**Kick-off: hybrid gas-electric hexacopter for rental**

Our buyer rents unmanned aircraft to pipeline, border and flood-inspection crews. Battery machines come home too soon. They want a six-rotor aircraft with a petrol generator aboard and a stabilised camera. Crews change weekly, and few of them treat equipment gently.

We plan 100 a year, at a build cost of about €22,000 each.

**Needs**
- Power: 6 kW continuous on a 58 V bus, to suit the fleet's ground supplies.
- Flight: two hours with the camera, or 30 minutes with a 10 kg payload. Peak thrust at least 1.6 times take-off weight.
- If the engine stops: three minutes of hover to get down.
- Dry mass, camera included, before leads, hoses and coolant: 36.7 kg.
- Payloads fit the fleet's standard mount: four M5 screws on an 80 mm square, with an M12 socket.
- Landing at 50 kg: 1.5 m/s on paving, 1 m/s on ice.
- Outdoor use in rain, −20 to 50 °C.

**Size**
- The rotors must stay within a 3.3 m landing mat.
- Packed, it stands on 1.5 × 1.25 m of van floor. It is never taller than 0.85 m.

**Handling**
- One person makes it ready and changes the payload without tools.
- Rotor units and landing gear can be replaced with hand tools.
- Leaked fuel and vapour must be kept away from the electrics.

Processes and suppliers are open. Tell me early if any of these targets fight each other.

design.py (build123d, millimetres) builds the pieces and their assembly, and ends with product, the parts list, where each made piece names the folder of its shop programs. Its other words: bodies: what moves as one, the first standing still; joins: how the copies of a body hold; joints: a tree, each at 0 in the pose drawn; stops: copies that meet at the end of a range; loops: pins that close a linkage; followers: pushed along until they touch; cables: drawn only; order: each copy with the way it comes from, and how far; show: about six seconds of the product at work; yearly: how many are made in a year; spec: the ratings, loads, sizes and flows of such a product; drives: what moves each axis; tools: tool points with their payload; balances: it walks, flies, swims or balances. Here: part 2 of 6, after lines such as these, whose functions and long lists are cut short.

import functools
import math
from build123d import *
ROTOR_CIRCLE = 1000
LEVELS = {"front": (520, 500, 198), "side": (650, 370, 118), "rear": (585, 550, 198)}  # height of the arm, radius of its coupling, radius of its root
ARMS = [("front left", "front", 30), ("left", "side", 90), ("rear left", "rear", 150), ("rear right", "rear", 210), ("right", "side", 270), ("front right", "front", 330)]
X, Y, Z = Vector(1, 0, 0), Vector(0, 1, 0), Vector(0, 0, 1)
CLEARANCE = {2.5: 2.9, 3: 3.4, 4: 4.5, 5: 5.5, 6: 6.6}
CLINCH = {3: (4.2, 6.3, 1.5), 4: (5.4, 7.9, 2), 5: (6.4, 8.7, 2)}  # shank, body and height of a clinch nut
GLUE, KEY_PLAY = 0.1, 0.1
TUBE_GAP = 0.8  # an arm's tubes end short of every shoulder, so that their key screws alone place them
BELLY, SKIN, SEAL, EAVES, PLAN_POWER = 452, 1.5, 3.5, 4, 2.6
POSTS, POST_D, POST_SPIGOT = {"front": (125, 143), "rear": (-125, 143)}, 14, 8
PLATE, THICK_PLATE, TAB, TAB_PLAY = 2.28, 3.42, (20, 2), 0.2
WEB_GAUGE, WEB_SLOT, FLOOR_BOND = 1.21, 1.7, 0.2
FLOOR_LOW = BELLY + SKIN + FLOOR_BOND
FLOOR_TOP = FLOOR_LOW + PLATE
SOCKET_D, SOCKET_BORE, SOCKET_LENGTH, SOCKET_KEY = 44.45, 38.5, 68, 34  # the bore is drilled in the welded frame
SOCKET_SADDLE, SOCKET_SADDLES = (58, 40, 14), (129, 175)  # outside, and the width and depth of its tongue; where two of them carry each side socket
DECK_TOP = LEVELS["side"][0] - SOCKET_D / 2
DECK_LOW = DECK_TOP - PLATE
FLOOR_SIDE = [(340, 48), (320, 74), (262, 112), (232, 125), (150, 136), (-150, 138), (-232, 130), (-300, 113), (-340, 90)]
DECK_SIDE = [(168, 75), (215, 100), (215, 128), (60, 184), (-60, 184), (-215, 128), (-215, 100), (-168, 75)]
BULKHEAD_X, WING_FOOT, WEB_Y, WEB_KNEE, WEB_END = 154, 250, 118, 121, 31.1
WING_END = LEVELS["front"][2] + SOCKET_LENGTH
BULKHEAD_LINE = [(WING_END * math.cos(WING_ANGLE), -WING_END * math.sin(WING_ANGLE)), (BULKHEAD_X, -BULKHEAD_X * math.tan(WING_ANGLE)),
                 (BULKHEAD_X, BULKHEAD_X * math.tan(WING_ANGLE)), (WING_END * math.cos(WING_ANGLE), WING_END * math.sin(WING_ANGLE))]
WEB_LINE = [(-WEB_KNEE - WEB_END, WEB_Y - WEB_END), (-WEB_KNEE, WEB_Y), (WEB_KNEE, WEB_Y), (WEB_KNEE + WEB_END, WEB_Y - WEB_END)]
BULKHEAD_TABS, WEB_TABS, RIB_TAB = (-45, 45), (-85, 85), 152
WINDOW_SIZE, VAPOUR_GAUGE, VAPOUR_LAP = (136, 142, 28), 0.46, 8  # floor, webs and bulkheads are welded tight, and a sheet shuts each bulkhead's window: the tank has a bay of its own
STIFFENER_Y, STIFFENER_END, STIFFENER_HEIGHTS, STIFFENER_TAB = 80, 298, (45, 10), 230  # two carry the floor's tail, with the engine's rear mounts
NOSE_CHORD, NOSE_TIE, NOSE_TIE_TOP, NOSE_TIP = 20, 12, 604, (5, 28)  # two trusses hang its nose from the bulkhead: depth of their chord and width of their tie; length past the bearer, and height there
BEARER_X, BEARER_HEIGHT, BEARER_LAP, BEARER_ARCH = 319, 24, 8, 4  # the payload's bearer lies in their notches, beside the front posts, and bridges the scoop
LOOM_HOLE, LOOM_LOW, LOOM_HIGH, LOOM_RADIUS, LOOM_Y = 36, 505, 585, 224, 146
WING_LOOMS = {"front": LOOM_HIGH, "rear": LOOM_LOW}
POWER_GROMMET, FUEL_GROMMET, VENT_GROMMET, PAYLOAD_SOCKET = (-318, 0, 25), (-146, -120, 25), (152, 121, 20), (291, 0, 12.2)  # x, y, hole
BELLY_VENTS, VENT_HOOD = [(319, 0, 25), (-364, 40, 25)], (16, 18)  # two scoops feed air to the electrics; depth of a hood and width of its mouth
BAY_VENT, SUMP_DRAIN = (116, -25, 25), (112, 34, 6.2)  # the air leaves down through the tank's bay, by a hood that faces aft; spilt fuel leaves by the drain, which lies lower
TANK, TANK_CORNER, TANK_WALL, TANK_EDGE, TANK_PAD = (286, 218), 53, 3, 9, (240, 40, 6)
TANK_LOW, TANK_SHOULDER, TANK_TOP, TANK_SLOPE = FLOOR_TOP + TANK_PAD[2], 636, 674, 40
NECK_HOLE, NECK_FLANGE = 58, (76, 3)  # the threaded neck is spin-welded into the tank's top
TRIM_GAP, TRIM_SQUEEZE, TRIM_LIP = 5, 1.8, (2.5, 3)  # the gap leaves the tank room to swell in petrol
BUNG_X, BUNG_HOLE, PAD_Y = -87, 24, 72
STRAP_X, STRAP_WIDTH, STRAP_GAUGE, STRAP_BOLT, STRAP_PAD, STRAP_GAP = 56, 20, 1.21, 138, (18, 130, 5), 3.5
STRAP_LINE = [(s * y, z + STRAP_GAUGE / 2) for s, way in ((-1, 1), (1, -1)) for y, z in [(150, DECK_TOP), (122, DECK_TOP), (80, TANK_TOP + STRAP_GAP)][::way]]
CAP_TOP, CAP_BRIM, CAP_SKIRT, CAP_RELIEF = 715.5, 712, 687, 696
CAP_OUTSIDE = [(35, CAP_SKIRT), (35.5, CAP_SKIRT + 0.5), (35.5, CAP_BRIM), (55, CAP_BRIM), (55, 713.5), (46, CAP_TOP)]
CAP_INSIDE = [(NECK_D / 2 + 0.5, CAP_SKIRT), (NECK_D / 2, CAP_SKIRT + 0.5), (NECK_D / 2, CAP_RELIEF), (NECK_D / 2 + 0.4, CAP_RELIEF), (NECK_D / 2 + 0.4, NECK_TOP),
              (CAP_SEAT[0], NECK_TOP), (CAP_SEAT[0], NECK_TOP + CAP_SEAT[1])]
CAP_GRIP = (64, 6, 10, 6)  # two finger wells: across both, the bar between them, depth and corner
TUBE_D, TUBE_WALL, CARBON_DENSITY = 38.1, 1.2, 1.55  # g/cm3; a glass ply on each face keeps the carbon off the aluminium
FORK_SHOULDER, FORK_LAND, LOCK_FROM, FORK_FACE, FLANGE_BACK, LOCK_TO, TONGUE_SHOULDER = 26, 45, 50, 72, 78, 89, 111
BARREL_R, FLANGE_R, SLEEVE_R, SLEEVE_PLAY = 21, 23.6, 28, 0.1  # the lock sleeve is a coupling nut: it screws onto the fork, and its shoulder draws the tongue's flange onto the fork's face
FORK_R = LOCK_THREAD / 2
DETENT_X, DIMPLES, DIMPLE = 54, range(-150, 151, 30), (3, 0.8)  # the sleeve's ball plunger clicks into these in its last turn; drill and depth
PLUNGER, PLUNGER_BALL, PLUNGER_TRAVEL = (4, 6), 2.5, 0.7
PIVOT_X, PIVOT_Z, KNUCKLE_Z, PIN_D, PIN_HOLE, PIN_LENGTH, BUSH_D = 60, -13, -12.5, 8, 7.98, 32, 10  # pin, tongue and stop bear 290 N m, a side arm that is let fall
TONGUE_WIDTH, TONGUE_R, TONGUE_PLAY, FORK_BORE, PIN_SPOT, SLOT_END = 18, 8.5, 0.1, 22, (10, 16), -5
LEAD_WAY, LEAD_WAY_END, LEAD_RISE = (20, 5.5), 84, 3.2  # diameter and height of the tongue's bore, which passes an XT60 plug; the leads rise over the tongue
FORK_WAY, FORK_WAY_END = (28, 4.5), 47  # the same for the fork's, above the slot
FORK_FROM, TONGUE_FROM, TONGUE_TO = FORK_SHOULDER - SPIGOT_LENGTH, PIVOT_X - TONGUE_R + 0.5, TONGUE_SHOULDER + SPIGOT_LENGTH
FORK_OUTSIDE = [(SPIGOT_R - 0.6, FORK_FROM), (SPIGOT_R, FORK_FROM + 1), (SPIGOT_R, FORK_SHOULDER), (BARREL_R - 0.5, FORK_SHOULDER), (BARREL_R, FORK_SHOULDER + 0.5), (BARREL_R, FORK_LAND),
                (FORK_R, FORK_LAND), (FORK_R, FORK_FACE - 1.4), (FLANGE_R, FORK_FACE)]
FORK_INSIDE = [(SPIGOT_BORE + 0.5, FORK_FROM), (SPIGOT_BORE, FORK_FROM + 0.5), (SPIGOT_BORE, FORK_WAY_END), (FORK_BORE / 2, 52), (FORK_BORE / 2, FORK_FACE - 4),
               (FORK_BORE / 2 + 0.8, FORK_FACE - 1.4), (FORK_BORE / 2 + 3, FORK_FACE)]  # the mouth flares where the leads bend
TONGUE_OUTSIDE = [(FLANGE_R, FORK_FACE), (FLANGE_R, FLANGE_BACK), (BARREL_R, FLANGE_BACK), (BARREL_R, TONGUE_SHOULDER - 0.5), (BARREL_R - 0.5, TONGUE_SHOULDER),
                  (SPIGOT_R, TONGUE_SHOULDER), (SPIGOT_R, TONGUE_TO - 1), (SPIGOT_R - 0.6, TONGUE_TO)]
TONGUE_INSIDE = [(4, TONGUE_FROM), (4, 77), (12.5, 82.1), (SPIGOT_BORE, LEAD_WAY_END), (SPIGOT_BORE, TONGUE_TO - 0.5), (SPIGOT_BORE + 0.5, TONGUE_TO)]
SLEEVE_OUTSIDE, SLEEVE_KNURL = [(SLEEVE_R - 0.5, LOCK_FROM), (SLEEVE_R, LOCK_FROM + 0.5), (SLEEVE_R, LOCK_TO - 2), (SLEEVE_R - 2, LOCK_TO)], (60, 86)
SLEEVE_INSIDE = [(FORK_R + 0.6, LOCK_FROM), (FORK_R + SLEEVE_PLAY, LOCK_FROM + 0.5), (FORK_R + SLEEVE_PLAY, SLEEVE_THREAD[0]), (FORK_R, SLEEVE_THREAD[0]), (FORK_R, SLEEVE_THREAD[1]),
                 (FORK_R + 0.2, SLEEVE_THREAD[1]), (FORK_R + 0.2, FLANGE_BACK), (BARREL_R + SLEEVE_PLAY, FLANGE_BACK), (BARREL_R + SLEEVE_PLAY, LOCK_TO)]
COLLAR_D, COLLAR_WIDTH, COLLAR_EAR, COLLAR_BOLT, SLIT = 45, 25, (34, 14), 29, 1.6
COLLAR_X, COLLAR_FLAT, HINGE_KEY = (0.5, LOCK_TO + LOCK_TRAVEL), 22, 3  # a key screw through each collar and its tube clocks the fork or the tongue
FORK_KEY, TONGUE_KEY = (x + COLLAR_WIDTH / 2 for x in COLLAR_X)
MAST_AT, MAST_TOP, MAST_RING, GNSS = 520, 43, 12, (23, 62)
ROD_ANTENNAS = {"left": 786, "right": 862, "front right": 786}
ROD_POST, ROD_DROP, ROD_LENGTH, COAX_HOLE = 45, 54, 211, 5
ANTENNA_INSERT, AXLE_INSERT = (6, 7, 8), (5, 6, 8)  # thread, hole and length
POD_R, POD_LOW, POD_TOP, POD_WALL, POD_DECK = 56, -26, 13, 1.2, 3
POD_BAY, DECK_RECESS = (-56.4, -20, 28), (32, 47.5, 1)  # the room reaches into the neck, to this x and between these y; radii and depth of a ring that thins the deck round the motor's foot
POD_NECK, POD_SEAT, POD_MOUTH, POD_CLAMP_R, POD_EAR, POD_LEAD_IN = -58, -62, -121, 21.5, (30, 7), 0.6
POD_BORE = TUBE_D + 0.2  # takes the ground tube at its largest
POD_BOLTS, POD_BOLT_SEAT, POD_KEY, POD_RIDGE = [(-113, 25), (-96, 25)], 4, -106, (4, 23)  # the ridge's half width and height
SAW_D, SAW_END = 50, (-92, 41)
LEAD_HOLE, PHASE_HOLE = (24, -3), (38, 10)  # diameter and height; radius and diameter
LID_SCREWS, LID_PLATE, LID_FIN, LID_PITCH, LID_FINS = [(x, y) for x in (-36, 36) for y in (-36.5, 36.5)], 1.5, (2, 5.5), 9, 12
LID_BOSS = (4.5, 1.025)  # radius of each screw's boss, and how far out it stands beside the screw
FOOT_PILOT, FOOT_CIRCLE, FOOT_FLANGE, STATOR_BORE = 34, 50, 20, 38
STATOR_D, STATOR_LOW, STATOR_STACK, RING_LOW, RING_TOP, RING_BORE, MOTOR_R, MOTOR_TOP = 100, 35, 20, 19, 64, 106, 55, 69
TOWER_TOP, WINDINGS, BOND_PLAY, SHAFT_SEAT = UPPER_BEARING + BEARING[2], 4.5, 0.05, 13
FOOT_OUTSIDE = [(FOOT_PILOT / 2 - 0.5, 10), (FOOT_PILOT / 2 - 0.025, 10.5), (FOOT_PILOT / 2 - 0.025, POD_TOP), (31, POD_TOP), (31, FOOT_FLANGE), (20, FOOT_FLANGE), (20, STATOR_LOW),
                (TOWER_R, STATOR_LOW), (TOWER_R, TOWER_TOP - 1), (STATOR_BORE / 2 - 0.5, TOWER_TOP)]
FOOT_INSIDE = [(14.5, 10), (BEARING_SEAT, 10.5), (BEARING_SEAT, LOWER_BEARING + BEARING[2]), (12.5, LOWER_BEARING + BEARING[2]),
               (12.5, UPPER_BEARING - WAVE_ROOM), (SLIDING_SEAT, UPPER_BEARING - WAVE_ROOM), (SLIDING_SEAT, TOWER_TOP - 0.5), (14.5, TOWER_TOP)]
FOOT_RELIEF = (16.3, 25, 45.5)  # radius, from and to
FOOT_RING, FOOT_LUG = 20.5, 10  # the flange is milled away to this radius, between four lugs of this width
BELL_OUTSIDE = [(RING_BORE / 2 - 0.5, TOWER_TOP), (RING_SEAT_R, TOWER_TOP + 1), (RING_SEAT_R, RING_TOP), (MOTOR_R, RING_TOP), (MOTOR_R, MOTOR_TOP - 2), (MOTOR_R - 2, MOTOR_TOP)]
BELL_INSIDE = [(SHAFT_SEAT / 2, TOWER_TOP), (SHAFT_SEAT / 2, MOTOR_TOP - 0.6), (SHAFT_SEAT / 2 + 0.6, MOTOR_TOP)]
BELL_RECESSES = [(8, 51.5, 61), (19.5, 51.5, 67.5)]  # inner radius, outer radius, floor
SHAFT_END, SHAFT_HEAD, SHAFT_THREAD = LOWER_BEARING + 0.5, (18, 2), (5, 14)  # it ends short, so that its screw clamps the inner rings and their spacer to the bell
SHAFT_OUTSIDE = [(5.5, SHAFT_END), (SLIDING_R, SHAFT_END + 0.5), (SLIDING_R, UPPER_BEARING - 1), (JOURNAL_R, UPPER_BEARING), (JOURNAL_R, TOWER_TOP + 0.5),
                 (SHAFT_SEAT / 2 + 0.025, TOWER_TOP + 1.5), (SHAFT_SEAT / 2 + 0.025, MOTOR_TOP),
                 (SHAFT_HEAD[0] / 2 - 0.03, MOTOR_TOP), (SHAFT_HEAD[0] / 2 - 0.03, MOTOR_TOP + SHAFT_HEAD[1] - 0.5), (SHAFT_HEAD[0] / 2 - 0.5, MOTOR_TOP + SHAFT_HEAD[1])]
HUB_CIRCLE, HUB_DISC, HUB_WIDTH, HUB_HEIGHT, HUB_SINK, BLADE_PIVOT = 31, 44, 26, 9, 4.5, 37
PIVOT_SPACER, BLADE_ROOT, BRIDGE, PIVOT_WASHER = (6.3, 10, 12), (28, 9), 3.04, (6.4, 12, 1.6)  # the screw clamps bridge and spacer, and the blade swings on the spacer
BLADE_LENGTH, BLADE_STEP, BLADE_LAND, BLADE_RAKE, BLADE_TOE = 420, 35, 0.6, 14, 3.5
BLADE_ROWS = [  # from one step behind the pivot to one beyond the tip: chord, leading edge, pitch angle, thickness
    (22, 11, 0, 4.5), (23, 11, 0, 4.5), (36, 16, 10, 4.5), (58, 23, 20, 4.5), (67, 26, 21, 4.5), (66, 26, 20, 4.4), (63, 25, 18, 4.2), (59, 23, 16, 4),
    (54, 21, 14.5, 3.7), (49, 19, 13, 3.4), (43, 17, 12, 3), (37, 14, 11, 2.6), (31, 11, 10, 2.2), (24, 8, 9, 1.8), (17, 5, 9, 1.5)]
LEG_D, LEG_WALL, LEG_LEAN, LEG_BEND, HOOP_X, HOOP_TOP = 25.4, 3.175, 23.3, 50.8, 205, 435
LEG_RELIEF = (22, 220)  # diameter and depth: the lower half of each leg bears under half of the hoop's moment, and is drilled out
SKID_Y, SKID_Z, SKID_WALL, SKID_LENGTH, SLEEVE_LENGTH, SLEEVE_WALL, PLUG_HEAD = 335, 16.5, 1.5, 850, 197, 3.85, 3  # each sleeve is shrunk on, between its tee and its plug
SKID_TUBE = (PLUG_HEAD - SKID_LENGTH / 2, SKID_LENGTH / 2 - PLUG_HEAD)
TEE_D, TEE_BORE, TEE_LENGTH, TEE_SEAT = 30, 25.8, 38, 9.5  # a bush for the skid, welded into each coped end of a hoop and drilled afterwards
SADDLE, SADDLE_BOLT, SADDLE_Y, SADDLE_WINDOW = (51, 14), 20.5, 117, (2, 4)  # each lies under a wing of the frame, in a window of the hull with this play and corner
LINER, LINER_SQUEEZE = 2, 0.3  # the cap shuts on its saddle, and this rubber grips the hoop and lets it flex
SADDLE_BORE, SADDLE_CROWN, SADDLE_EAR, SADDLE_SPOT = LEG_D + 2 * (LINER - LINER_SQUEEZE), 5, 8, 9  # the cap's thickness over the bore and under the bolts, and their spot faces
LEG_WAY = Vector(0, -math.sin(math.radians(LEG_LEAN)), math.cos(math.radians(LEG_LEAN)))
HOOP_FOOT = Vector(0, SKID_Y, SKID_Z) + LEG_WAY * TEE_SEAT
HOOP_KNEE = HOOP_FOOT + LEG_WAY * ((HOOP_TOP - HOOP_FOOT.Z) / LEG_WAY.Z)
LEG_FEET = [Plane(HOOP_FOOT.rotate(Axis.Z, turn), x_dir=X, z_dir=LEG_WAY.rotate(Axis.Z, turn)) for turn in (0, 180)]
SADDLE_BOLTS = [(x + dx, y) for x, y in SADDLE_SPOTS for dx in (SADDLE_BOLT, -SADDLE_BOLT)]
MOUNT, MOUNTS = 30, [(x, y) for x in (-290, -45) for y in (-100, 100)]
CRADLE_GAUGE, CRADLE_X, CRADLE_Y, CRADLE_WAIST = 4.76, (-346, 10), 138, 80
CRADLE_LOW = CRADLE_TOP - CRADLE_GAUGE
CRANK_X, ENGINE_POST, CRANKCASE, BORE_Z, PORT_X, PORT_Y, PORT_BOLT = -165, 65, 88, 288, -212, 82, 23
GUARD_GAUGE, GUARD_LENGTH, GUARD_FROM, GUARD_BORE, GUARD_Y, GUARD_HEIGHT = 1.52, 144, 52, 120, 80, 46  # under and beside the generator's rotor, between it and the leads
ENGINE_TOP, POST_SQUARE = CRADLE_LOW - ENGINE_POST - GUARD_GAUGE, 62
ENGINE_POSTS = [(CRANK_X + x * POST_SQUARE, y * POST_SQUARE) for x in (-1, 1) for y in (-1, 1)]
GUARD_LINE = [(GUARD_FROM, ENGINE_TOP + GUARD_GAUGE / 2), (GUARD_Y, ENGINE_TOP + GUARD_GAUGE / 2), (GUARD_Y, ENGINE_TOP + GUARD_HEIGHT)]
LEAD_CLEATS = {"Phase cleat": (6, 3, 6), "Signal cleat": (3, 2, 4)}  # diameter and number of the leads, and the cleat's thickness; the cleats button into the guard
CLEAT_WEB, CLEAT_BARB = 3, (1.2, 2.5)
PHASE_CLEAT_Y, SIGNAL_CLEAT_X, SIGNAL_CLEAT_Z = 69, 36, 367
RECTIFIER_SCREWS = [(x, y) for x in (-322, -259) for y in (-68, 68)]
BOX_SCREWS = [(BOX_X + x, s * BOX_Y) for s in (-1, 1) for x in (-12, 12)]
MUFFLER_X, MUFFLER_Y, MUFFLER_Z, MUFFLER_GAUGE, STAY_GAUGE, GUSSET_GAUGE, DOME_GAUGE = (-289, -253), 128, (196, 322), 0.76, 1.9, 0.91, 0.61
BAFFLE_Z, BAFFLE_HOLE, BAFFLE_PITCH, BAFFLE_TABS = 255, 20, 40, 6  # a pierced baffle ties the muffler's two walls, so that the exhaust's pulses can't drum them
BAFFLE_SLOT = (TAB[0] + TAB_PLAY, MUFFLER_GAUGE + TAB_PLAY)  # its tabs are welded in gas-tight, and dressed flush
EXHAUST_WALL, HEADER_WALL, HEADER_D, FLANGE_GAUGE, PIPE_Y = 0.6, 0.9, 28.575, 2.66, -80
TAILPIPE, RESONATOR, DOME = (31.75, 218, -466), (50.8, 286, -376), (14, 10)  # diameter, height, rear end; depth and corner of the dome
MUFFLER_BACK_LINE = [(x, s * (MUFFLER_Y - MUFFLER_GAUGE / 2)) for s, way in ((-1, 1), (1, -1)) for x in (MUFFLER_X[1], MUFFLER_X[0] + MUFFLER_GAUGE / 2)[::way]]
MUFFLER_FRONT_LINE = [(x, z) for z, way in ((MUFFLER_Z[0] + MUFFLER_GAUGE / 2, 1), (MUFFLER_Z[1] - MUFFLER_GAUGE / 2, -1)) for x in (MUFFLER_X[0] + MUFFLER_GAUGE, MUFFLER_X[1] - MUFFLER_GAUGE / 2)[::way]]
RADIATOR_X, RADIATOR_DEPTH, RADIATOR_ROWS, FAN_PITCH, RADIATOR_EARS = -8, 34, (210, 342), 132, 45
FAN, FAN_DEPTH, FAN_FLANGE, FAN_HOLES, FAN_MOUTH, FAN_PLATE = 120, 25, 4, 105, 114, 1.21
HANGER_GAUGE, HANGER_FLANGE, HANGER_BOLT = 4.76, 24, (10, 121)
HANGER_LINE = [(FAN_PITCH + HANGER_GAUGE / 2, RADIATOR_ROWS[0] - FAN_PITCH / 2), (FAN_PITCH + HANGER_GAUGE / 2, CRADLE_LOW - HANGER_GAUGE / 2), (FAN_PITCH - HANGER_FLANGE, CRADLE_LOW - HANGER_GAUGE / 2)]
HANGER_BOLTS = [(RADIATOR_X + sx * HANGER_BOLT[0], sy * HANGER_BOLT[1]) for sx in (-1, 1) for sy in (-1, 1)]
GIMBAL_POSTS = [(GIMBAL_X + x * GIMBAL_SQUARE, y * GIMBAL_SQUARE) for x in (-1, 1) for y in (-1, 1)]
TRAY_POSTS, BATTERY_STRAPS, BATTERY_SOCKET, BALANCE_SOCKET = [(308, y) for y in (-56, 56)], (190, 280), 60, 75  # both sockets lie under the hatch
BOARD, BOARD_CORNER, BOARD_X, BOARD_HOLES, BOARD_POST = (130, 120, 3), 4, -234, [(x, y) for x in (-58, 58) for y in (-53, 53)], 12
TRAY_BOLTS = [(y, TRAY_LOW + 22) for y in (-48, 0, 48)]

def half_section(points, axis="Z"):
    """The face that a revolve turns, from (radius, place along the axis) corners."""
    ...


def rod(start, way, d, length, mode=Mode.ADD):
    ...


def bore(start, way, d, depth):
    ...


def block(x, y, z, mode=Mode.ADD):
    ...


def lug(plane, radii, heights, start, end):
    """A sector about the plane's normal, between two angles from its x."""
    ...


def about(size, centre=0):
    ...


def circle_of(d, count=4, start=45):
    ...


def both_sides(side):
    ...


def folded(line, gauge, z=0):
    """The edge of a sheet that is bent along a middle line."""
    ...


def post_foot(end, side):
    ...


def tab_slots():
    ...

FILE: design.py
def make_floor():
    holes = [*((x, y, CLINCH[5][0]) for x, y in SADDLE_BOLTS + GIMBAL_POSTS), *((x, y, CLEARANCE[6]) for x, y in MOUNTS), *((x, y, CLINCH[3][0]) for x, y in TRAY_POSTS),
             *((BOARD_X + x, y, CLINCH[3][0]) for x, y in BOARD_HOLES), POWER_GROMMET, FUEL_GROMMET, VENT_GROMMET, PAYLOAD_SOCKET, BELLY_VENTS[0], BAY_VENT, SUMP_DRAIN]
    with BuildPart() as floor:
        with BuildSketch():
            Polygon(*both_sides(FLOOR_SIDE)[::-1], align=None)
            fillet(vertices(), 8)
            with GridLocations(2 * STIFFENER_TAB, 2 * STIFFENER_Y, 2, 2):
                Rectangle(TAB[0] + TAB_PLAY, PLATE + TAB_PLAY, mode=Mode.SUBTRACT)
            with Locations((BOARD_X, 0)):
                RectangleRounded(96, 140, 20, mode=Mode.SUBTRACT)
            add(tab_slots(), mode=Mode.SUBTRACT)
        extrude(amount=PLATE, dir=Z)
        for x, y, d in holes:
            bore((x, y, 0), Z, d, PLATE)
    return floor.part


def make_deck():
    with BuildPart() as deck:
        with BuildSketch():
            Polygon(*both_sides(DECK_SIDE), align=None)
            fillet(vertices(), 8)
            add(tank_waist(TRIM_GAP), mode=Mode.SUBTRACT)
            add(tab_slots(), mode=Mode.SUBTRACT)
            with Locations((0, RIB_TAB), (0, -RIB_TAB)):
                Rectangle(THICK_PLATE + TAB_PLAY, TAB[0] + TAB_PLAY, mode=Mode.SUBTRACT)
            with Locations([(sx * STRAP_X, sy * STRAP_BOLT) for sx in (-1, 1) for sy in (-1, 1)]):
                Circle(CLINCH[4][0] / 2, mode=Mode.SUBTRACT)
            with Locations([(0, s * y) for s in (-1, 1) for y in SOCKET_SADDLES]):
                Rectangle(SOCKET_SADDLE[1] + TAB_PLAY, THICK_PLATE + TAB_PLAY, mode=Mode.SUBTRACT)
            for x, y, d in (FUEL_GROMMET, VENT_GROMMET):
                with Locations((x, y)):
                    Circle(d / 2, mode=Mode.SUBTRACT)
            with Locations([tuple(post_foot(end, side))[:2] for end in POSTS for side in (1, -1)]):
                Circle(POST_SPIGOT / 2, mode=Mode.SUBTRACT)
        extrude(amount=PLATE, dir=Z)
    return deck.part


def make_bulkhead(level):
    """A cross wall whose two wings lie under and over the sockets of the front or the rear arms."""
    height, _, root = LEVELS[level]
    with BuildPart() as bulkhead:
        extrude(folded(BULKHEAD_LINE, THICK_PLATE, FLOOR_TOP), DECK_LOW - FLOOR_TOP, dir=Z)
        for y in BULKHEAD_TABS:
            block(about(THICK_PLATE, BULKHEAD_X), about(TAB[0], y), (FLOOR_TOP - TAB[1], DECK_LOW + TAB[1]))
        with BuildSketch(Plane.YZ.offset(BULKHEAD_X)):
            with Locations((0, (FLOOR_TOP + DECK_LOW) / 2)):
                RectangleRounded(*WINDOW_SIZE)
            if level == "front":  # a bar for the battery tray
                with Locations((0, TRAY_BOLTS[0][1])):
                    Rectangle(WINDOW_SIZE[0], 20, mode=Mode.SUBTRACT)
                fillet(vertices().filter_by(lambda v: abs(v.Y - TRAY_BOLTS[0][1]) < 11), 8)
                with Locations(TRAY_BOLTS):
                    Circle(CLINCH[4][0] / 2)
        extrude(amount=THICK_PLATE, both=True, mode=Mode.SUBTRACT)
        for side in (1, -1):
            with BuildSketch(Plane.XZ.rotated((0, 0, side * ARMS[0][2]))):
                with Locations((root + SOCKET_LENGTH, height)):
                    Rectangle(2 * SOCKET_LENGTH, SOCKET_D + TAB_PLAY)
                with Locations((LOOM_RADIUS, WING_LOOMS[level])):
                    Circle(LOOM_HOLE / 2)
                Polygon((WING_FOOT, FLOOR_TOP), (WING_END + 1, FLOOR_TOP), (WING_END + 1, FLOOR_TOP + 32), align=None)
                Polygon((WING_FOOT, DECK_LOW), (WING_END + 1, DECK_LOW - 10), (WING_END + 1, DECK_LOW), align=None)
            extrude(amount=THICK_PLATE, both=True, mode=Mode.SUBTRACT)
    return bulkhead.part


def make_web():
    with BuildPart() as web:
        extrude(folded(WEB_LINE, WEB_GAUGE, FLOOR_TOP), DECK_LOW - FLOOR_TOP, dir=Z)
        for x in WEB_TABS:
            block(about(TAB[0], x), about(WEB_GAUGE, WEB_Y), (FLOOR_TOP - TAB[1], DECK_LOW + TAB[1]))
    return web.part


def make_vapour_wall(level):
    """Drawn flat, with x across the aircraft and y up; the front one clears the battery tray's nuts."""
    width, height, corner = WINDOW_SIZE
    with BuildPart() as wall:
        with BuildSketch():
            with Locations((0, (FLOOR_TOP + DECK_LOW) / 2)):
                RectangleRounded(width + 2 * VAPOUR_LAP, height + 2 * VAPOUR_LAP, corner + VAPOUR_LAP)
            if level == "front":
                with Locations(TRAY_BOLTS):
                    Circle(CLINCH[4][1] / 2 + 0.8, mode=Mode.SUBTRACT)
        extrude(amount=VAPOUR_GAUGE)
    return wall.part


def make_floor_stiffener():
    """Drawn flat, with x away from its bulkhead and y up."""
    root, (high, low) = BULKHEAD_X + THICK_PLATE / 2, STIFFENER_HEIGHTS
    with BuildPart() as stiffener:
        with BuildSketch():
            Polygon((root, FLOOR_TOP), (STIFFENER_END, FLOOR_TOP), (STIFFENER_END, FLOOR_TOP + low), (root, FLOOR_TOP + high), align=None)
            with Locations((STIFFENER_TAB, FLOOR_TOP)):
                Rectangle(TAB[0], 2 * TAB[1])
        extrude(amount=PLATE / 2, both=True)
    return stiffener.part


def make_nose_stiffener():
    """Drawn like the floor stiffener; the front arm's socket, its key screw and its coax lie between chord and tie."""
    root, (past, high) = BULKHEAD_X + THICK_PLATE / 2, NOSE_TIP
    knee, chord = Vector(BEARER_X - past, FLOOR_TOP + high), FLOOR_TOP + NOSE_CHORD
    slope = math.atan2(NOSE_TIE_TOP - knee.Y, knee.X - root)
    under = NOSE_TIE_TOP - NOSE_TIE / math.cos(slope)
    crotch = Vector(root + (under - chord) / math.tan(slope), chord)
    with BuildPart() as stiffener:
        with BuildSketch():
            Polygon((root, FLOOR_TOP), (BEARER_X + past, FLOOR_TOP), (BEARER_X + past, knee.Y), knee, (root, NOSE_TIE_TOP), (root, under), crotch, (root, chord), align=None)
            fillet(vertices().sort_by_distance(crotch)[0], 5)
            with Locations((STIFFENER_TAB, FLOOR_TOP)):
                Rectangle(TAB[0], 2 * TAB[1])
            with Locations((BEARER_X, FLOOR_TOP + BEARER_HEIGHT - BEARER_LAP)):
                Rectangle(PLATE + TAB_PLAY, high, align=(Align.CENTER, Align.MIN), mode=Mode.SUBTRACT)
        extrude(amount=PLATE / 2, both=True)
    return stiffener.part


def make_payload_bearer():
    """Drawn flat, with x across the aircraft and y up."""
    with BuildPart() as bearer:
        with BuildSketch():
            with Locations((0, FLOOR_TOP + BEARER_HEIGHT)):
                Rectangle(2 * STIFFENER_Y - PLATE - TAB_PLAY, BEARER_HEIGHT, align=(Align.CENTER, Align.MAX))
                Rectangle(2 * (STIFFENER_Y + PLATE), BEARER_LAP, align=(Align.CENTER, Align.MAX))
            with Locations((0, FLOOR_TOP)):
                SlotCenterToCenter(BELLY_VENTS[0][2], 2 * BEARER_ARCH, mode=Mode.SUBTRACT)
        extrude(amount=PLATE / 2, both=True)
    return bearer.part


def make_rib():
    """Carries a side socket; drawn flat, with x outward and y up."""
    inner = WEB_Y + WEB_GAUGE / 2
    with BuildPart() as rib:
        with BuildSketch():
            Polygon((inner, FLOOR_TOP), (136, FLOOR_TOP), (169, 490), (183, DECK_LOW), (inner, DECK_LOW), align=None)
            with Locations((RIB_TAB, DECK_LOW)):
                Rectangle(TAB[0], 2 * TAB[1])
            with Locations([(y, DECK_LOW) for y in SOCKET_SADDLES]):
                Rectangle(THICK_PLATE + TAB_PLAY, 2 * SOCKET_SADDLE[2], mode=Mode.SUBTRACT)
            with Locations((LOOM_Y, LOOM_LOW), (LOOM_Y, LOOM_HIGH)):
                Circle(LOOM_HOLE / 2, mode=Mode.SUBTRACT)
            with Locations((LOOM_Y, (LOOM_LOW + LOOM_HIGH) / 2)):
                Circle(14, mode=Mode.SUBTRACT)
        extrude(amount=THICK_PLATE / 2, both=True)
    return rib.part


def make_socket_saddle():
    """Rings a side socket; its tongue goes through the deck into a notch of the rib. Drawn flat about the socket's axis, with y up."""
    outside, tongue, depth = SOCKET_SADDLE
    with BuildPart() as saddle:
        with BuildSketch():
            Circle(outside / 2)
            Rectangle(outside, outside, align=(Align.CENTER, Align.MIN), mode=Mode.INTERSECT)
            Rectangle(outside, SOCKET_D / 2, align=(Align.CENTER, Align.MAX))
            Rectangle(tongue, SOCKET_D / 2 + PLATE + depth, align=(Align.CENTER, Align.MAX))
            Circle((SOCKET_D + TAB_PLAY) / 2, mode=Mode.SUBTRACT)
        extrude(amount=THICK_PLATE / 2, both=True)
    return saddle.part


def make_tube(d, wall, start, end, holes=()):
    """Stock tube along x; each hole goes through one wall, and is (place, way out, diameter)."""
    with BuildPart() as tube:
        with BuildSketch(Plane.YZ.offset(start)):
            Circle(d / 2)
            Circle(d / 2 - wall, mode=Mode.SUBTRACT)
        extrude(amount=end - start)
        for x, way, hole in holes:
            bore((x, 0, 0), way, hole, d)
    return tube.part


def make_socket():
    return make_tube(SOCKET_D, (SOCKET_D - SOCKET_BORE) / 2, 0, SOCKET_LENGTH, [(SOCKET_KEY, Z, 4)])


def root_tube_ends(level):
    return LEVELS[level][2] + TUBE_GAP, LEVELS[level][1] + FORK_SHOULDER - TUBE_GAP


def root_tube_holes(level):
    """For the key screws of the socket and of the fork."""
    _, coupling, root = LEVELS[level]
    return [*((root + SOCKET_KEY, way, 4 + KEY_PLAY) for way in ([Z] if level == "side" else [Y, -Y])), (coupling + FORK_KEY, -Y, HINGE_KEY + KEY_PLAY)]


def make_root_tube(level):
    return make_tube(TUBE_D, TUBE_WALL, *root_tube_ends(level), root_tube_holes(level))


# Fuel
def tank_waist(grown):
    with BuildSketch() as waist:
        RectangleRounded(TANK[0] + 2 * grown, TANK[1] + 2 * grown, TANK_CORNER + grown)
    return waist.sketch


def tank_body(inset=0.0):
    shoulder = Plane.XY.offset(TANK_SHOULDER - inset * math.tan(math.radians(TANK_SLOPE / 2)))
    with BuildPart() as body:
        with BuildSketch(shoulder) as waist:
            add(tank_waist(-inset))
        extrude(amount=TANK_TOP - inset - shoulder.origin.Z, taper=TANK_SLOPE)
        extrude(waist.sketch.face(), TANK_LOW + inset - shoulder.origin.Z, taper=1)
        fillet(faces().sort_by(Axis.Z)[0].edges() + faces().sort_by(Axis.Z)[-1].edges(), TANK_EDGE - inset)
    return body.part


def make_tank():
    with BuildPart() as tank:
        add(tank_body())
        add(tank_body(TANK_WALL), mode=Mode.SUBTRACT)
        bore((0, 0, TANK_TOP), -Z, NECK_HOLE, 2 * TANK_WALL)
        bore((BUNG_X, 0, TANK_TOP), -Z, BUNG_HOLE, 2 * TANK_WALL)
    return tank.part


def make_edge_trim():
    """Lines a corner of the deck's opening, and holds the tank sideways; between the corners air and spilt fuel pass down into the bay."""
    edge, (reach, lip) = TANK_CORNER + TRIM_GAP, TRIM_LIP
    with BuildPart() as trim:
        lug(Plane.XY, (TANK_CORNER - TRIM_SQUEEZE, edge + reach), (-lip, PLATE + lip), 0, 90)
        add(make_ring(2 * edge, 4 * edge, PLATE), mode=Mode.SUBTRACT)
    return trim.part


def make_pad(length, width, thickness):
    """Foam, under or over what it holds."""
    with BuildPart() as pad:
        with BuildSketch():
            RectangleRounded(length, width, 4)
        extrude(amount=thickness)
    return pad.part


def make_tank_strap():
    """Drawn with x across the aircraft and y up."""
    with BuildPart() as strap:
        extrude(folded(STRAP_LINE, STRAP_GAUGE, -STRAP_WIDTH / 2), STRAP_WIDTH, dir=Z)
        for side in (1, -1):
            bore((side * STRAP_BOLT, DECK_TOP, 0), Y, CLEARANCE[4] + 0.5, STRAP_GAUGE)
    return strap.part


def finger_wells():
    across, bar, _, corner = CAP_GRIP
    with BuildSketch() as wells:
        Circle(across / 2)
        Rectangle(bar, 2 * across, mode=Mode.SUBTRACT)
        fillet(vertices().filter_by(lambda v: abs(v.Y) > 1), corner)
    return wells.sketch


def make_filler_cap():
    with BuildPart() as cap:
        revolve(half_section([*CAP_OUTSIDE, (0, CAP_TOP), (0, CAP_INSIDE[-1][1]), *CAP_INSIDE[::-1]]), Axis.Z)
        extrude(Pos(0, 0, CAP_TOP) * finger_wells(), CAP_GRIP[2], dir=-Z, mode=Mode.SUBTRACT)
    return cap.part


# Arm
def make_fork():
    with BuildPart() as fork:
        revolve(half_section(FORK_OUTSIDE + FORK_INSIDE[::-1], "X"), Axis.X)
        block((PIVOT_X - TONGUE_R, FORK_FACE), about(TONGUE_WIDTH + TONGUE_PLAY), (-TUBE_D, SLOT_END), Mode.SUBTRACT)
        bore((FORK_WAY_END, 0, FORK_WAY[1]), X, FORK_WAY[0], FORK_FACE - FORK_WAY_END)
        with BuildSketch(Plane.XZ):  # the flange swings round this corner
            with Locations((PIVOT_X, KNUCKLE_Z)):
                Rectangle(TUBE_D, TUBE_D, align=(Align.MIN, Align.MAX))
                Circle(FORK_FACE - PIVOT_X, mode=Mode.SUBTRACT)
        extrude(amount=FORK_R, both=True, mode=Mode.SUBTRACT)
        bore((PIVOT_X, -FORK_R, PIVOT_Z), Y, PIN_HOLE, 2 * FORK_R)
        bore((PIVOT_X, PIN_SPOT[1], PIVOT_Z), Y, PIN_SPOT[0], 10)
        bore((FORK_KEY, 0, 0), -Y, HINGE_KEY, FORK_R)
        point = Solid.make_cone(0, DIMPLE[0] / 2, 0.3 * DIMPLE[0], Plane.XY.offset(FORK_R - DIMPLE[1]))
        add([Pos(DETENT_X, 0, 0) * Rot(turn, 0, 0) * point for turn in DIMPLES], mode=Mode.SUBTRACT)
    return fork.part


def make_tongue():
    with BuildPart() as tongue:
        revolve(half_section([(0, FORK_FACE), *TONGUE_OUTSIDE, (0, TONGUE_TO)], "X"), Axis.X)
        with BuildSketch(Plane.XZ):  # its underside meets the floor of the fork at 90 degrees
            with Locations((TONGUE_FROM + TONGUE_R, PIVOT_Z)):
                Circle(TONGUE_R)
                Rectangle(FORK_FACE - TONGUE_FROM - TONGUE_R, 2 * TONGUE_R, align=(Align.MIN, Align.CENTER))
        extrude(amount=TONGUE_WIDTH / 2, both=True)
        revolve(half_section([(0, TONGUE_FROM), *TONGUE_INSIDE, (0, TONGUE_TO)], "X"), Axis.X, mode=Mode.SUBTRACT)
        bore((TONGUE_FROM, 0, LEAD_WAY[1]), X, LEAD_WAY[0], LEAD_WAY_END - TONGUE_FROM)
        bore((PIVOT_X, -TONGUE_WIDTH, PIVOT_Z), Y, BUSH_D, 2 * TONGUE_WIDTH)
        bore((TONGUE_KEY, 0, 0), -Y, HINGE_KEY, FORK_R)
    return tongue.part


def make_lock_sleeve():
    with BuildPart() as sleeve:
        revolve(half_section(SLEEVE_OUTSIDE + SLEEVE_INSIDE[::-1], "X"), Axis.X)
        bore((DETENT_X, 0, 0), Z, PLUNGER[0], SLEEVE_R + 1)
    return sleeve.part


def clamp_outline(post=0):
    """A ring on the arm tube, about z, with its ears toward +x, and toward -x a post of this height or the key screw's flat."""
    with BuildSketch() as outline:
        Circle(COLLAR_D / 2)
        Rectangle(*COLLAR_EAR, align=(Align.MIN, Align.CENTER))
        if post:
            Rectangle(post, MAST_RING, align=(Align.MAX, Align.CENTER))
        fillet(vertices().filter_by(lambda v: abs(v.X) < COLLAR_D / 2 and abs(v.Y) > 1), 5)
        fillet(vertices().group_by(Axis.X)[-1], 1)
        if not post:
            with Locations((-COLLAR_FLAT, 0)):
                Rectangle(COLLAR_D, COLLAR_D, align=(Align.MAX, Align.CENTER), mode=Mode.SUBTRACT)
    return outline.sketch.face()


def clamp_ring(width, post=0):
    with BuildPart() as ring:
        extrude(clamp_outline(post), width, dir=Z)
        bore((0, 0, 0), Z, TUBE_D, width)
        block((0, COLLAR_EAR[0]), about(SLIT), (0, width), Mode.SUBTRACT)
        bore((COLLAR_BOLT, 0, width / 2), Y, CLEARANCE[4], COLLAR_EAR[1])
        bore((COLLAR_BOLT, 0, width / 2), -Y, 4, COLLAR_EAR[1])
    return ring.part


def make_collar():
    with BuildPart() as collar:
        add(clamp_ring(COLLAR_WIDTH))
        bore((0, 0, COLLAR_WIDTH / 2), -X, CLEARANCE[HINGE_KEY], COLLAR_D)
    return collar.part


def arm_tube_ends(level):
    return LEVELS[level][1] + TONGUE_SHOULDER + TUBE_GAP, ROTOR_CIRCLE + POD_SEAT - TUBE_GAP


def arm_tube_holes(level):
    """For the key screws of the tongue and of the pod, and ways for coax that drain the tube where no antenna sits"""
    rods = sorted(set(ROD_ANTENNAS.values()))
    return [(LEVELS[level][1] + TONGUE_KEY, -Y, HINGE_KEY + KEY_PLAY), (ROTOR_CIRCLE + POD_KEY, Z, 4 + KEY_PLAY), (rods[0], -Z, COAX_HOLE),
            *([(rods[1], -Z, COAX_HOLE), (MAST_AT, Z, COAX_HOLE)] if level == "side" else [])]


def make_arm_tube(level):
    return make_tube(TUBE_D, TUBE_WALL, *arm_tube_ends(level), arm_tube_holes(level))


def make_antenna_mast():
    with BuildPart() as mast:
        add(clamp_ring(MAST_RING, MAST_TOP))
        bore((0, 0, MAST_RING / 2), -X, COAX_HOLE, MAST_TOP)
        bore((-MAST_TOP, 0, MAST_RING / 2), X, ANTENNA_INSERT[0], ANTENNA_INSERT[2])
    return mast.part


def make_antenna_post():
    with BuildPart() as post:
        rod((-9, 0, 0), X, TUBE_D + 4, 18)
        block(about(18), about(24), (-TUBE_D, 0), Mode.INTERSECT)
        rod((0, 0, -10), -Z, 13, ROD_POST - 10)
        bore((-9, 0, 0), X, TUBE_D + 2 * GLUE, 18)
        bore((0, 0, 0), -Z, COAX_HOLE, ROD_POST)
        bore((0, 0, -ROD_POST), Z, ANTENNA_INSERT[1], ANTENNA_INSERT[2] + 1)
    return post.part


# Motor pod
def pod_plan(reach=POD_NECK):
    with BuildSketch() as plan:
        Circle(POD_R)
        Polygon((POD_MOUTH, -POD_CLAMP_R - 0.5), (0, -POD_CLAMP_R - 0.5), (0, POD_EAR[0] + 0.5), (POD_MOUTH, POD_EAR[0] + 0.5), align=None)
        fillet(vertices().filter_by_position(Axis.X, -POD_R + 1, -40), 10)
        with Locations((reach, 0)):
            Rectangle(200, 200, align=(Align.MIN, Align.CENTER), mode=Mode.INTERSECT)
    return plan.sketch.face()


def pod_room():
    (end, right, left), (boss, out) = POD_BAY, LID_BOSS
    with BuildSketch() as room:
        Circle(POD_R - POD_WALL)
        with Locations((end, right)):
            RectangleRounded(-end, left - right, 5.2, align=Align.MIN)
        with Locations([(out * x, out * y) for x, y in LID_SCREWS]):
            Circle(boss, mode=Mode.SUBTRACT)
        fillet(vertices().filter_by(lambda v: abs(v.Y) > left + 1), 6)
    return room.sketch.face()


def pod_clamp_section():
    """The clamp's outline across the tube: round, drawn out on one side into the ear, and on top into a ridge for the key screw."""
    (reach, half), (flat, top) = POD_EAR, POD_RIDGE
    turns = [math.atan2(z, y) + way * math.acos(POD_CLAMP_R / math.hypot(y, z)) for y, z, way in ((-flat, top, 1), (reach, -half, -1))]
    upper, lower = ((POD_CLAMP_R * math.cos(turn), POD_CLAMP_R * math.sin(turn)) for turn in turns)
    with BuildSketch(Plane.YZ.offset(POD_MOUTH)) as clamp:
        with BuildLine():
            ThreePointArc(upper, (-POD_CLAMP_R, 0), lower)
            Polyline(lower, (reach, -half), (reach, half), (flat, top), (-flat, top), upper)
        make_face()
    return clamp.sketch.face()


def make_motor_base():
    with BuildPart() as base:
        extrude(Pos(0, 0, POD_LOW) * pod_plan(), POD_TOP - POD_LOW, dir=Z)
        extrude(pod_clamp_section(), POD_NECK - POD_MOUTH, dir=X)
        extrude(Pos(0, 0, POD_LOW) * pod_room(), POD_TOP - POD_DECK - POD_LOW, dir=Z, mode=Mode.SUBTRACT)
        add(make_ring(2 * DECK_RECESS[0], 2 * DECK_RECESS[1], DECK_RECESS[2], POD_TOP - POD_DECK), mode=Mode.SUBTRACT)
        bore((POD_MOUTH, 0, 0), X, POD_BORE, POD_SEAT - POD_MOUTH)
        revolve(half_section([(0, POD_MOUTH), (POD_BORE / 2 + POD_LEAD_IN, POD_MOUTH), (POD_BORE / 2 - 1, POD_MOUTH + POD_LEAD_IN + 1), (0, POD_MOUTH + POD_LEAD_IN + 1)], "X"), Axis.X, mode=Mode.SUBTRACT)
        bore((POD_SEAT, 0, LEAD_HOLE[1]), X, LEAD_HOLE[0], 20)
        with BuildSketch():  # the slitting saw's cut
            with Locations(SAW_END):
                Circle(SAW_D / 2)
                Rectangle(SAW_D, SAW_D, align=(Align.MAX, Align.CENTER))
        extrude(amount=SLIT / 2, both=True, mode=Mode.SUBTRACT)
        for x, y in POD_BOLTS:
            bore((x, y, POD_BOLT_SEAT), Z, 8, 20)
            bore((x, y, 0), Z, CLEARANCE[4], 20)
            bore((x, y, 0), -Z, 4, 20)
        bore((POD_KEY, 0, 0), Z, 4, TUBE_D)
        for x, y, d in [(0, 0, FOOT_PILOT), (PHASE_HOLE[0], 0, PHASE_HOLE[1]), *((x, y, CLEARANCE[4]) for x, y in circle_of(FOOT_CIRCLE))]:
            bore((x, y, POD_TOP), -Z, d, POD_DECK)
        for x, y in LID_SCREWS:
            bore((x, y, POD_LOW), Z, 3, 8)
            bore((x, y, POD_LOW), Z, 2.5, 11)
    return base.part


def make_pod_lid():
    """The speed controller's heat sink; its fins point to -z."""
    with BuildPart() as lid:
        with BuildSketch(Plane.XY.offset(-LID_PLATE)):
            with GridLocations(LID_PITCH, 1, LID_FINS, 1):
                Rectangle(LID_FIN[0], 2 * POD_R)
            Circle(POD_R, mode=Mode.INTERSECT)
        extrude(amount=-LID_FIN[1])
        rod((0, 0, 0), -Z, 2 * POD_R, LID_PLATE)
        for x, y in LID_SCREWS:
            bore((x, y, 0), -Z, CLEARANCE[3], LID_PLATE)
    return lid.part


def foot_outline():
    with BuildSketch() as outline:
        Circle(FOOT_RING)
        for turn in (45, 135):
            SlotCenterToCenter(FOOT_CIRCLE, FOOT_LUG, rotation=turn)
        fillet(vertices().filter_by(lambda v: math.hypot(v.X, v.Y) < FOOT_RING + 0.1 and abs(v.Y) > 1), 5.5)
    return outline.sketch.face()

def make_motor_foot():
    with BuildPart() as foot:
        revolve(half_section(FOOT_OUTSIDE + FOOT_INSIDE[::-1]), Axis.Z)
        extrude(foot_outline(), TOWER_TOP, dir=Z, mode=Mode.INTERSECT)
        bore((0, 0, FOOT_RELIEF[1]), Z, 2 * FOOT_RELIEF[0], FOOT_RELIEF[2] - FOOT_RELIEF[1])
        for x, y in circle_of(FOOT_CIRCLE):
            bore((x, y, POD_TOP), Z, 4, FOOT_FLANGE - POD_TOP)
    return foot.part


def make_motor_bell():
    with BuildPart() as bell:
        revolve(half_section(BELL_OUTSIDE + BELL_INSIDE[::-1]), Axis.Z)
        for inner, outer, floor in BELL_RECESSES:
            with BuildSketch(Plane.XY.offset(TOWER_TOP)):
                Circle(outer)
                Circle(inner, mode=Mode.SUBTRACT)
            extrude(amount=floor - TOWER_TOP, mode=Mode.SUBTRACT)
        for x, y in circle_of(HUB_CIRCLE):
            bore((x, y, MOTOR_TOP), -Z, 4, MOTOR_TOP - TOWER_TOP)
    return bell.part


def make_motor_shaft():
    with BuildPart() as shaft:
        revolve(half_section([(0, SHAFT_END), *SHAFT_OUTSIDE, (0, SHAFT_OUTSIDE[-1][1])]), Axis.Z)
        bore((0, 0, SHAFT_END), Z, *SHAFT_THREAD)
        bore((0, 0, SHAFT_END), Z, 4.2, SHAFT_THREAD[1] + 3)
    return shaft.part


def make_propeller_hub():
    with BuildPart() as hub:
        with BuildSketch():
            SlotCenterToCenter(2 * BLADE_PIVOT, HUB_WIDTH, rotation=90)
            Circle(HUB_DISC / 2)
            fillet(vertices().filter_by(lambda v: 1 < abs(v.Y) < HUB_DISC / 2), 8)
        extrude(amount=HUB_HEIGHT)
        with Locations(Plane.XY.offset(HUB_HEIGHT)):
            Hole(SHAFT_HEAD[0] / 2)
            with Locations(circle_of(HUB_CIRCLE)):
                CounterBoreHole(CLEARANCE[4] / 2, 4, HUB_SINK)
            with Locations((0, BLADE_PIVOT), (0, -BLADE_PIVOT)):
                Hole(3)
    return hub.part


def make_hub_bridge():
    with BuildPart() as bridge:
        with BuildSketch():
            SlotCenterToCenter(2 * BLADE_PIVOT, HUB_WIDTH, rotation=90)
            with Locations((0, BLADE_PIVOT), (0, -BLADE_PIVOT)):
                Circle(CLEARANCE[6] / 2, mode=Mode.SUBTRACT)
        extrude(amount=BRIDGE)
    return bridge.part


def blade_chords():
    """Leading and trailing edge at each row, with the thickness there."""
    for k, (chord, lead, pitch, thickness) in enumerate(BLADE_ROWS):
        centre, way = Vector((k - 1) * BLADE_STEP, 0, 0), Vector(0, math.cos(math.radians(pitch)), math.sin(math.radians(pitch)))
        yield centre + way * lead, centre + way * (lead - chord), thickness


def make_blade(hand=1):
    """Along x from its pivot; hand 1 turns anticlockwise seen from above. Bought: so thin a section is stiff enough against flutter only in carbon laminate."""
    rings = []
    for k, (lead, trail, thickness) in enumerate(blade_chords()):
        camber, sides = min(0.5 + 0.12 * max(k - 1, 0), 0.85), []
        for share, s in ((camber, 1), (1 - camber, -1)):
            spots = [(u, 2.6 * math.sqrt(u) * (1 - u)) for u in (0, 0.08, 0.2, 0.36, 0.55, 0.77, 1)]
            sides.append([lead + (trail - lead) * u + Z * (s * (BLADE_LAND / 2 + share * (thickness - BLADE_LAND) * full)) for u, full in spots])
        curves = [Edge.make_spline(side, parameters=list(range(7))) for side in (sides[0], sides[1][::-1])]
        rings.append(Wire([curves[0], Edge.make_line(sides[0][-1], sides[1][-1]), curves[1], Edge.make_line(sides[1][0], sides[0][0])]))
    r, half = BLADE_ROOT[0] / 2, BLADE_ROOT[1] / 2
    with BuildPart() as blade:
        add(Solid.make_loft(rings))
        with BuildSketch():
            Polygon((6, -60), (BLADE_LENGTH - 4 * BLADE_RAKE, -60), (BLADE_LENGTH, 0), (BLADE_LENGTH - BLADE_RAKE, 60), (6, 60), align=None)
        extrude(amount=40, both=True, mode=Mode.INTERSECT)
        revolve(half_section([(0, -half), (r - 0.3, -half), (r, -1), (r, 1), (r - 0.3, half), (0, half)]), Axis.Z)
        bore((0, 0, -half), Z, PIVOT_SPACER[1] + 0.3, 2 * half)
        if hand < 0:
            mirror(about=Plane.XZ, mode=Mode.REPLACE)
    return blade.part


# Landing gear
def make_leg_hoop():
    d, depth = LEG_RELIEF
    with BuildPart() as hoop:
        with BuildLine() as path:
            FilletPolyline(HOOP_FOOT, HOOP_KNEE, (0, -HOOP_KNEE.Y, HOOP_KNEE.Z), (0, -HOOP_FOOT.Y, HOOP_FOOT.Z), radius=LEG_BEND)
        with BuildSketch(Plane(HOOP_FOOT, z_dir=LEG_WAY)):
            Circle(LEG_D / 2)
            Circle(LEG_D / 2 - LEG_WALL, mode=Mode.SUBTRACT)
        sweep(path=path.wire())
        for side, foot in zip((1, -1), LEG_FEET):
            revolve(foot.location * half_section([(0, 0), (d / 2, 0), (d / 2, depth), (0, depth + 0.3 * d)]), Axis(foot.origin, foot.z_dir), mode=Mode.SUBTRACT)
            bore((-LEG_D, side * SKID_Y, SKID_Z), X, TEE_D, 2 * LEG_D)
    return hoop.part


def make_skid():
    return make_tube(LEG_D, SKID_WALL, *SKID_TUBE)


def make_skid_sleeve():
    return make_tube(2 * SKID_Z, SLEEVE_WALL, 0, SLEEVE_LENGTH)


def make_skid_tee():
    return make_tube(TEE_D, (TEE_D - TEE_BORE) / 2, *about(TEE_LENGTH))


def make_hoop_saddle():
    """It bears on the floor; the hoop runs along y."""
    with BuildPart() as saddle:
        block(about(SADDLE[0]), about(SADDLE[1]), (0, FLOOR_LOW - HOOP_TOP))
        fillet(edges().filter_by(Axis.Y).group_by(Axis.Z)[-1], 0.5)
        bore((0, -SADDLE[1], 0), Y, SADDLE_BORE, 2 * SADDLE[1])
        for side in (1, -1):
            bore((side * SADDLE_BOLT, 0, 0), Z, CLEARANCE[5], FLOOR_LOW - HOOP_TOP)
    return saddle.part


def make_saddle_cap():  # the front ones stand a little proud of the belly's outline
    """Drawn like the saddle, with its crown up."""
    half, crown = SADDLE[0] / 2, SADDLE_BORE / 2 + SADDLE_CROWN
    turn = math.atan2(SADDLE_EAR, half) + math.acos(crown / math.hypot(half, SADDLE_EAR))
    x, z = crown * math.cos(turn), crown * math.sin(turn)
    with BuildPart() as cap:
        with BuildSketch(Plane.XZ):
            with BuildLine():
                ThreePointArc((x, z), (0, crown), (-x, z))
                Polyline((-x, z), (-half, SADDLE_EAR), (-half, 0), (half, 0), (half, SADDLE_EAR), (x, z))
            make_face()
            Circle(SADDLE_BORE / 2, mode=Mode.SUBTRACT)
        extrude(amount=SADDLE[1] / 2, both=True)
        for side in (1, -1):
            bore((side * SADDLE_BOLT, 0, 0), Z, CLEARANCE[5], SADDLE_EAR)
            bore((side * SADDLE_BOLT, 0, SADDLE_EAR), Z, SADDLE_SPOT, crown)
    return cap.part


def make_saddle_liner():
    with BuildPart() as liner:
        lug(Plane((0, 0, 0), x_dir=X, z_dir=-Y), (SADDLE_BORE / 2 - LINER, SADDLE_BORE / 2), about(SADDLE[1]), 10, 170)
    return liner.part


# Power unit
def make_cradle():
    rear, front = CRADLE_X
    side = [(front, CRADLE_Y), (-HOOP_X + 32, CRADLE_Y), (-HOOP_X + 32, CRADLE_WAIST), (-HOOP_X - 32, CRADLE_WAIST), (-HOOP_X - 32, CRADLE_Y), (rear, CRADLE_Y)]
    with BuildPart() as cradle:
        with BuildSketch():
            Polygon(*both_sides(side), align=None)
            fillet(vertices(), 6)
            for x, y, length, width in [(CRANK_X, 0, 110, 104), (-48, 0, 96, 130), (-286, 0, 104, 108), (-40, 0, 80, 160), *((x, s * 112, length, 36) for x, length in ((-142, 44), (-322, 32), (-260, 30)) for s in (1, -1))]:  # windows
                with Locations((x, y)):
                    RectangleRounded(length, width, 14, mode=Mode.SUBTRACT)
            with Locations(MOUNTS + ENGINE_POSTS):
                Circle(CLEARANCE[6] / 2, mode=Mode.SUBTRACT)
            with Locations(RECTIFIER_SCREWS + BOX_SCREWS + HANGER_BOLTS):
                Circle(2.5, mode=Mode.SUBTRACT)
        extrude(amount=CRADLE_GAUGE, dir=Z)
    return cradle.part


def cleat_sizes(name):
    """The places of a cleat's holes along it, their distance from the guard, and the length of its neck."""
    d, count, _ = LEAD_CLEATS[name]
    return [(k - (count - 1) / 2) * (d + CLEAT_WEB) for k in range(count)], CLEAT_WEB + d / 2, count * (d + CLEAT_WEB) - CLEAT_WEB


def make_rotor_guard():
    """Drawn with x across the aircraft and y up; the engine's spacers clamp it on the crankcase."""
    with BuildPart() as guard:
        extrude(folded(GUARD_LINE, GUARD_GAUGE, -GUARD_LENGTH / 2), GUARD_LENGTH, dir=Z)
        bore((0, ENGINE_TOP, 0), Y, GUARD_BORE, GUARD_GAUGE)
        block(about(LEAD_CLEATS["Phase cleat"][2], PHASE_CLEAT_Y), (ENGINE_TOP, ENGINE_TOP + GUARD_GAUGE), about(cleat_sizes("Phase cleat")[2]), Mode.SUBTRACT)
        for side in (1, -1):
            bore((POST_SQUARE, ENGINE_TOP, side * POST_SQUARE), Y, CLEARANCE[6], GUARD_GAUGE)
            block(about(GUARD_GAUGE, GUARD_Y), about(cleat_sizes("Signal cleat")[2], SIGNAL_CLEAT_Z), about(LEAD_CLEATS["Signal cleat"][2], side * SIGNAL_CLEAT_X), Mode.SUBTRACT)
    return guard.part


def make_lead_cleat(name):
    """Drawn flat; the guard's sheet lies on y = 0, and the leads under it."""
    (spots, drop, neck), (barb, head) = cleat_sizes(name), CLEAT_BARB
    half = [(neck / 2 + CLEAT_WEB, -2 * drop), (neck / 2 + CLEAT_WEB, 0), (neck / 2, 0), (neck / 2, GUARD_GAUGE), (neck / 2 + barb, GUARD_GAUGE), (neck / 2 - 1, GUARD_GAUGE + head)]
    with BuildPart() as cleat:
        with BuildSketch():
            Polygon(*half, *((-x, y) for x, y in reversed(half)), align=None)
            with Locations([(x, -drop) for x in spots]):
                Circle(LEAD_CLEATS[name][0] / 2, mode=Mode.SUBTRACT)
        extrude(amount=LEAD_CLEATS[name][2] / 2, both=True)
    return cleat.part


def make_radiator_hanger():
    """Drawn with x across the aircraft and y up."""
    with BuildPart() as hanger:
        extrude(folded(HANGER_LINE, HANGER_GAUGE, -RADIATOR_DEPTH / 2), RADIATOR_DEPTH, dir=Z)
        for z in RADIATOR_ROWS:
            for s in (1, -1):
                bore((FAN_PITCH, z + s * RADIATOR_EARS, 0), X, CLEARANCE[4], HANGER_GAUGE)
        for s in (1, -1):
            bore((HANGER_BOLT[1], CRADLE_LOW, s * HANGER_BOLT[0]), -Y, 4, HANGER_GAUGE)
    return hanger.part


def make_fan_plate():
    with BuildPart() as plate:
        with BuildSketch():
            RectangleRounded(2 * FAN_PITCH, FAN_PITCH - 3, 4)
            with GridLocations(FAN_PITCH, 1, 2, 1):
                Circle(FAN_MOUTH / 2, mode=Mode.SUBTRACT)
                with GridLocations(FAN_HOLES, FAN_HOLES, 2, 2):
                    Circle(CLEARANCE[4] / 2, mode=Mode.SUBTRACT)
        extrude(amount=FAN_PLATE)
    return plate.part


def make_muffler_back():
    with BuildPart() as back:
        extrude(folded(MUFFLER_BACK_LINE, MUFFLER_GAUGE, MUFFLER_Z[0]), MUFFLER_Z[1] - MUFFLER_Z[0], dir=Z)
        for z, d in ((TAILPIPE[1], TAILPIPE[0] + 0.4), (RESONATOR[1], 16)):
            bore((MUFFLER_X[0], PIPE_Y, z), X, d, MUFFLER_GAUGE)
        with BuildSketch(Plane.YZ.offset(MUFFLER_X[0])):
            with Locations((0, BAFFLE_Z)), GridLocations(BAFFLE_PITCH, 0, BAFFLE_TABS, 1):
                Rectangle(*BAFFLE_SLOT)
        extrude(amount=MUFFLER_GAUGE, mode=Mode.SUBTRACT)
    return back.part


def make_muffler_front():
    """Drawn with y up and z across the aircraft; its corners are clipped to clear the bends of the back."""
    half, heel = MUFFLER_Y - MUFFLER_GAUGE, MUFFLER_X[0] + MUFFLER_GAUGE
    with BuildPart() as front:
        extrude(folded(MUFFLER_FRONT_LINE, MUFFLER_GAUGE, -half), 2 * half, dir=Z)
        with BuildSketch(Plane.XZ):
            with Locations((heel, half), (heel, -half)):
                RegularPolygon(MUFFLER_GAUGE, 4)
        extrude(amount=-BELLY, mode=Mode.SUBTRACT)
        for side in (1, -1):
            bore((MUFFLER_X[1], BORE_Z, side * PORT_Y), -X, HEADER_D - 4, MUFFLER_GAUGE)
        with BuildSketch(Plane.YZ.offset(MUFFLER_X[1])):
            with Locations((BAFFLE_Z, 0)), GridLocations(0, BAFFLE_PITCH, 1, BAFFLE_TABS):
                Rectangle(*BAFFLE_SLOT, rotation=90)
        extrude(amount=-MUFFLER_GAUGE, mode=Mode.SUBTRACT)
    return front.part


def make_muffler_baffle():  # lies between the ports and the tailpipe
    depth = MUFFLER_X[1] - MUFFLER_X[0]
    with BuildPart() as baffle:
        with BuildSketch():
            Rectangle(depth - 2 * MUFFLER_GAUGE, BAFFLE_TABS * BAFFLE_PITCH)
            with GridLocations(0, BAFFLE_PITCH, 1, BAFFLE_TABS):
                Rectangle(depth, TAB[0])
            with GridLocations(0, BAFFLE_PITCH, 1, BAFFLE_TABS - 1):
                Circle(BAFFLE_HOLE / 2, mode=Mode.SUBTRACT)
        extrude(amount=MUFFLER_GAUGE / 2, both=True)
    return baffle.part
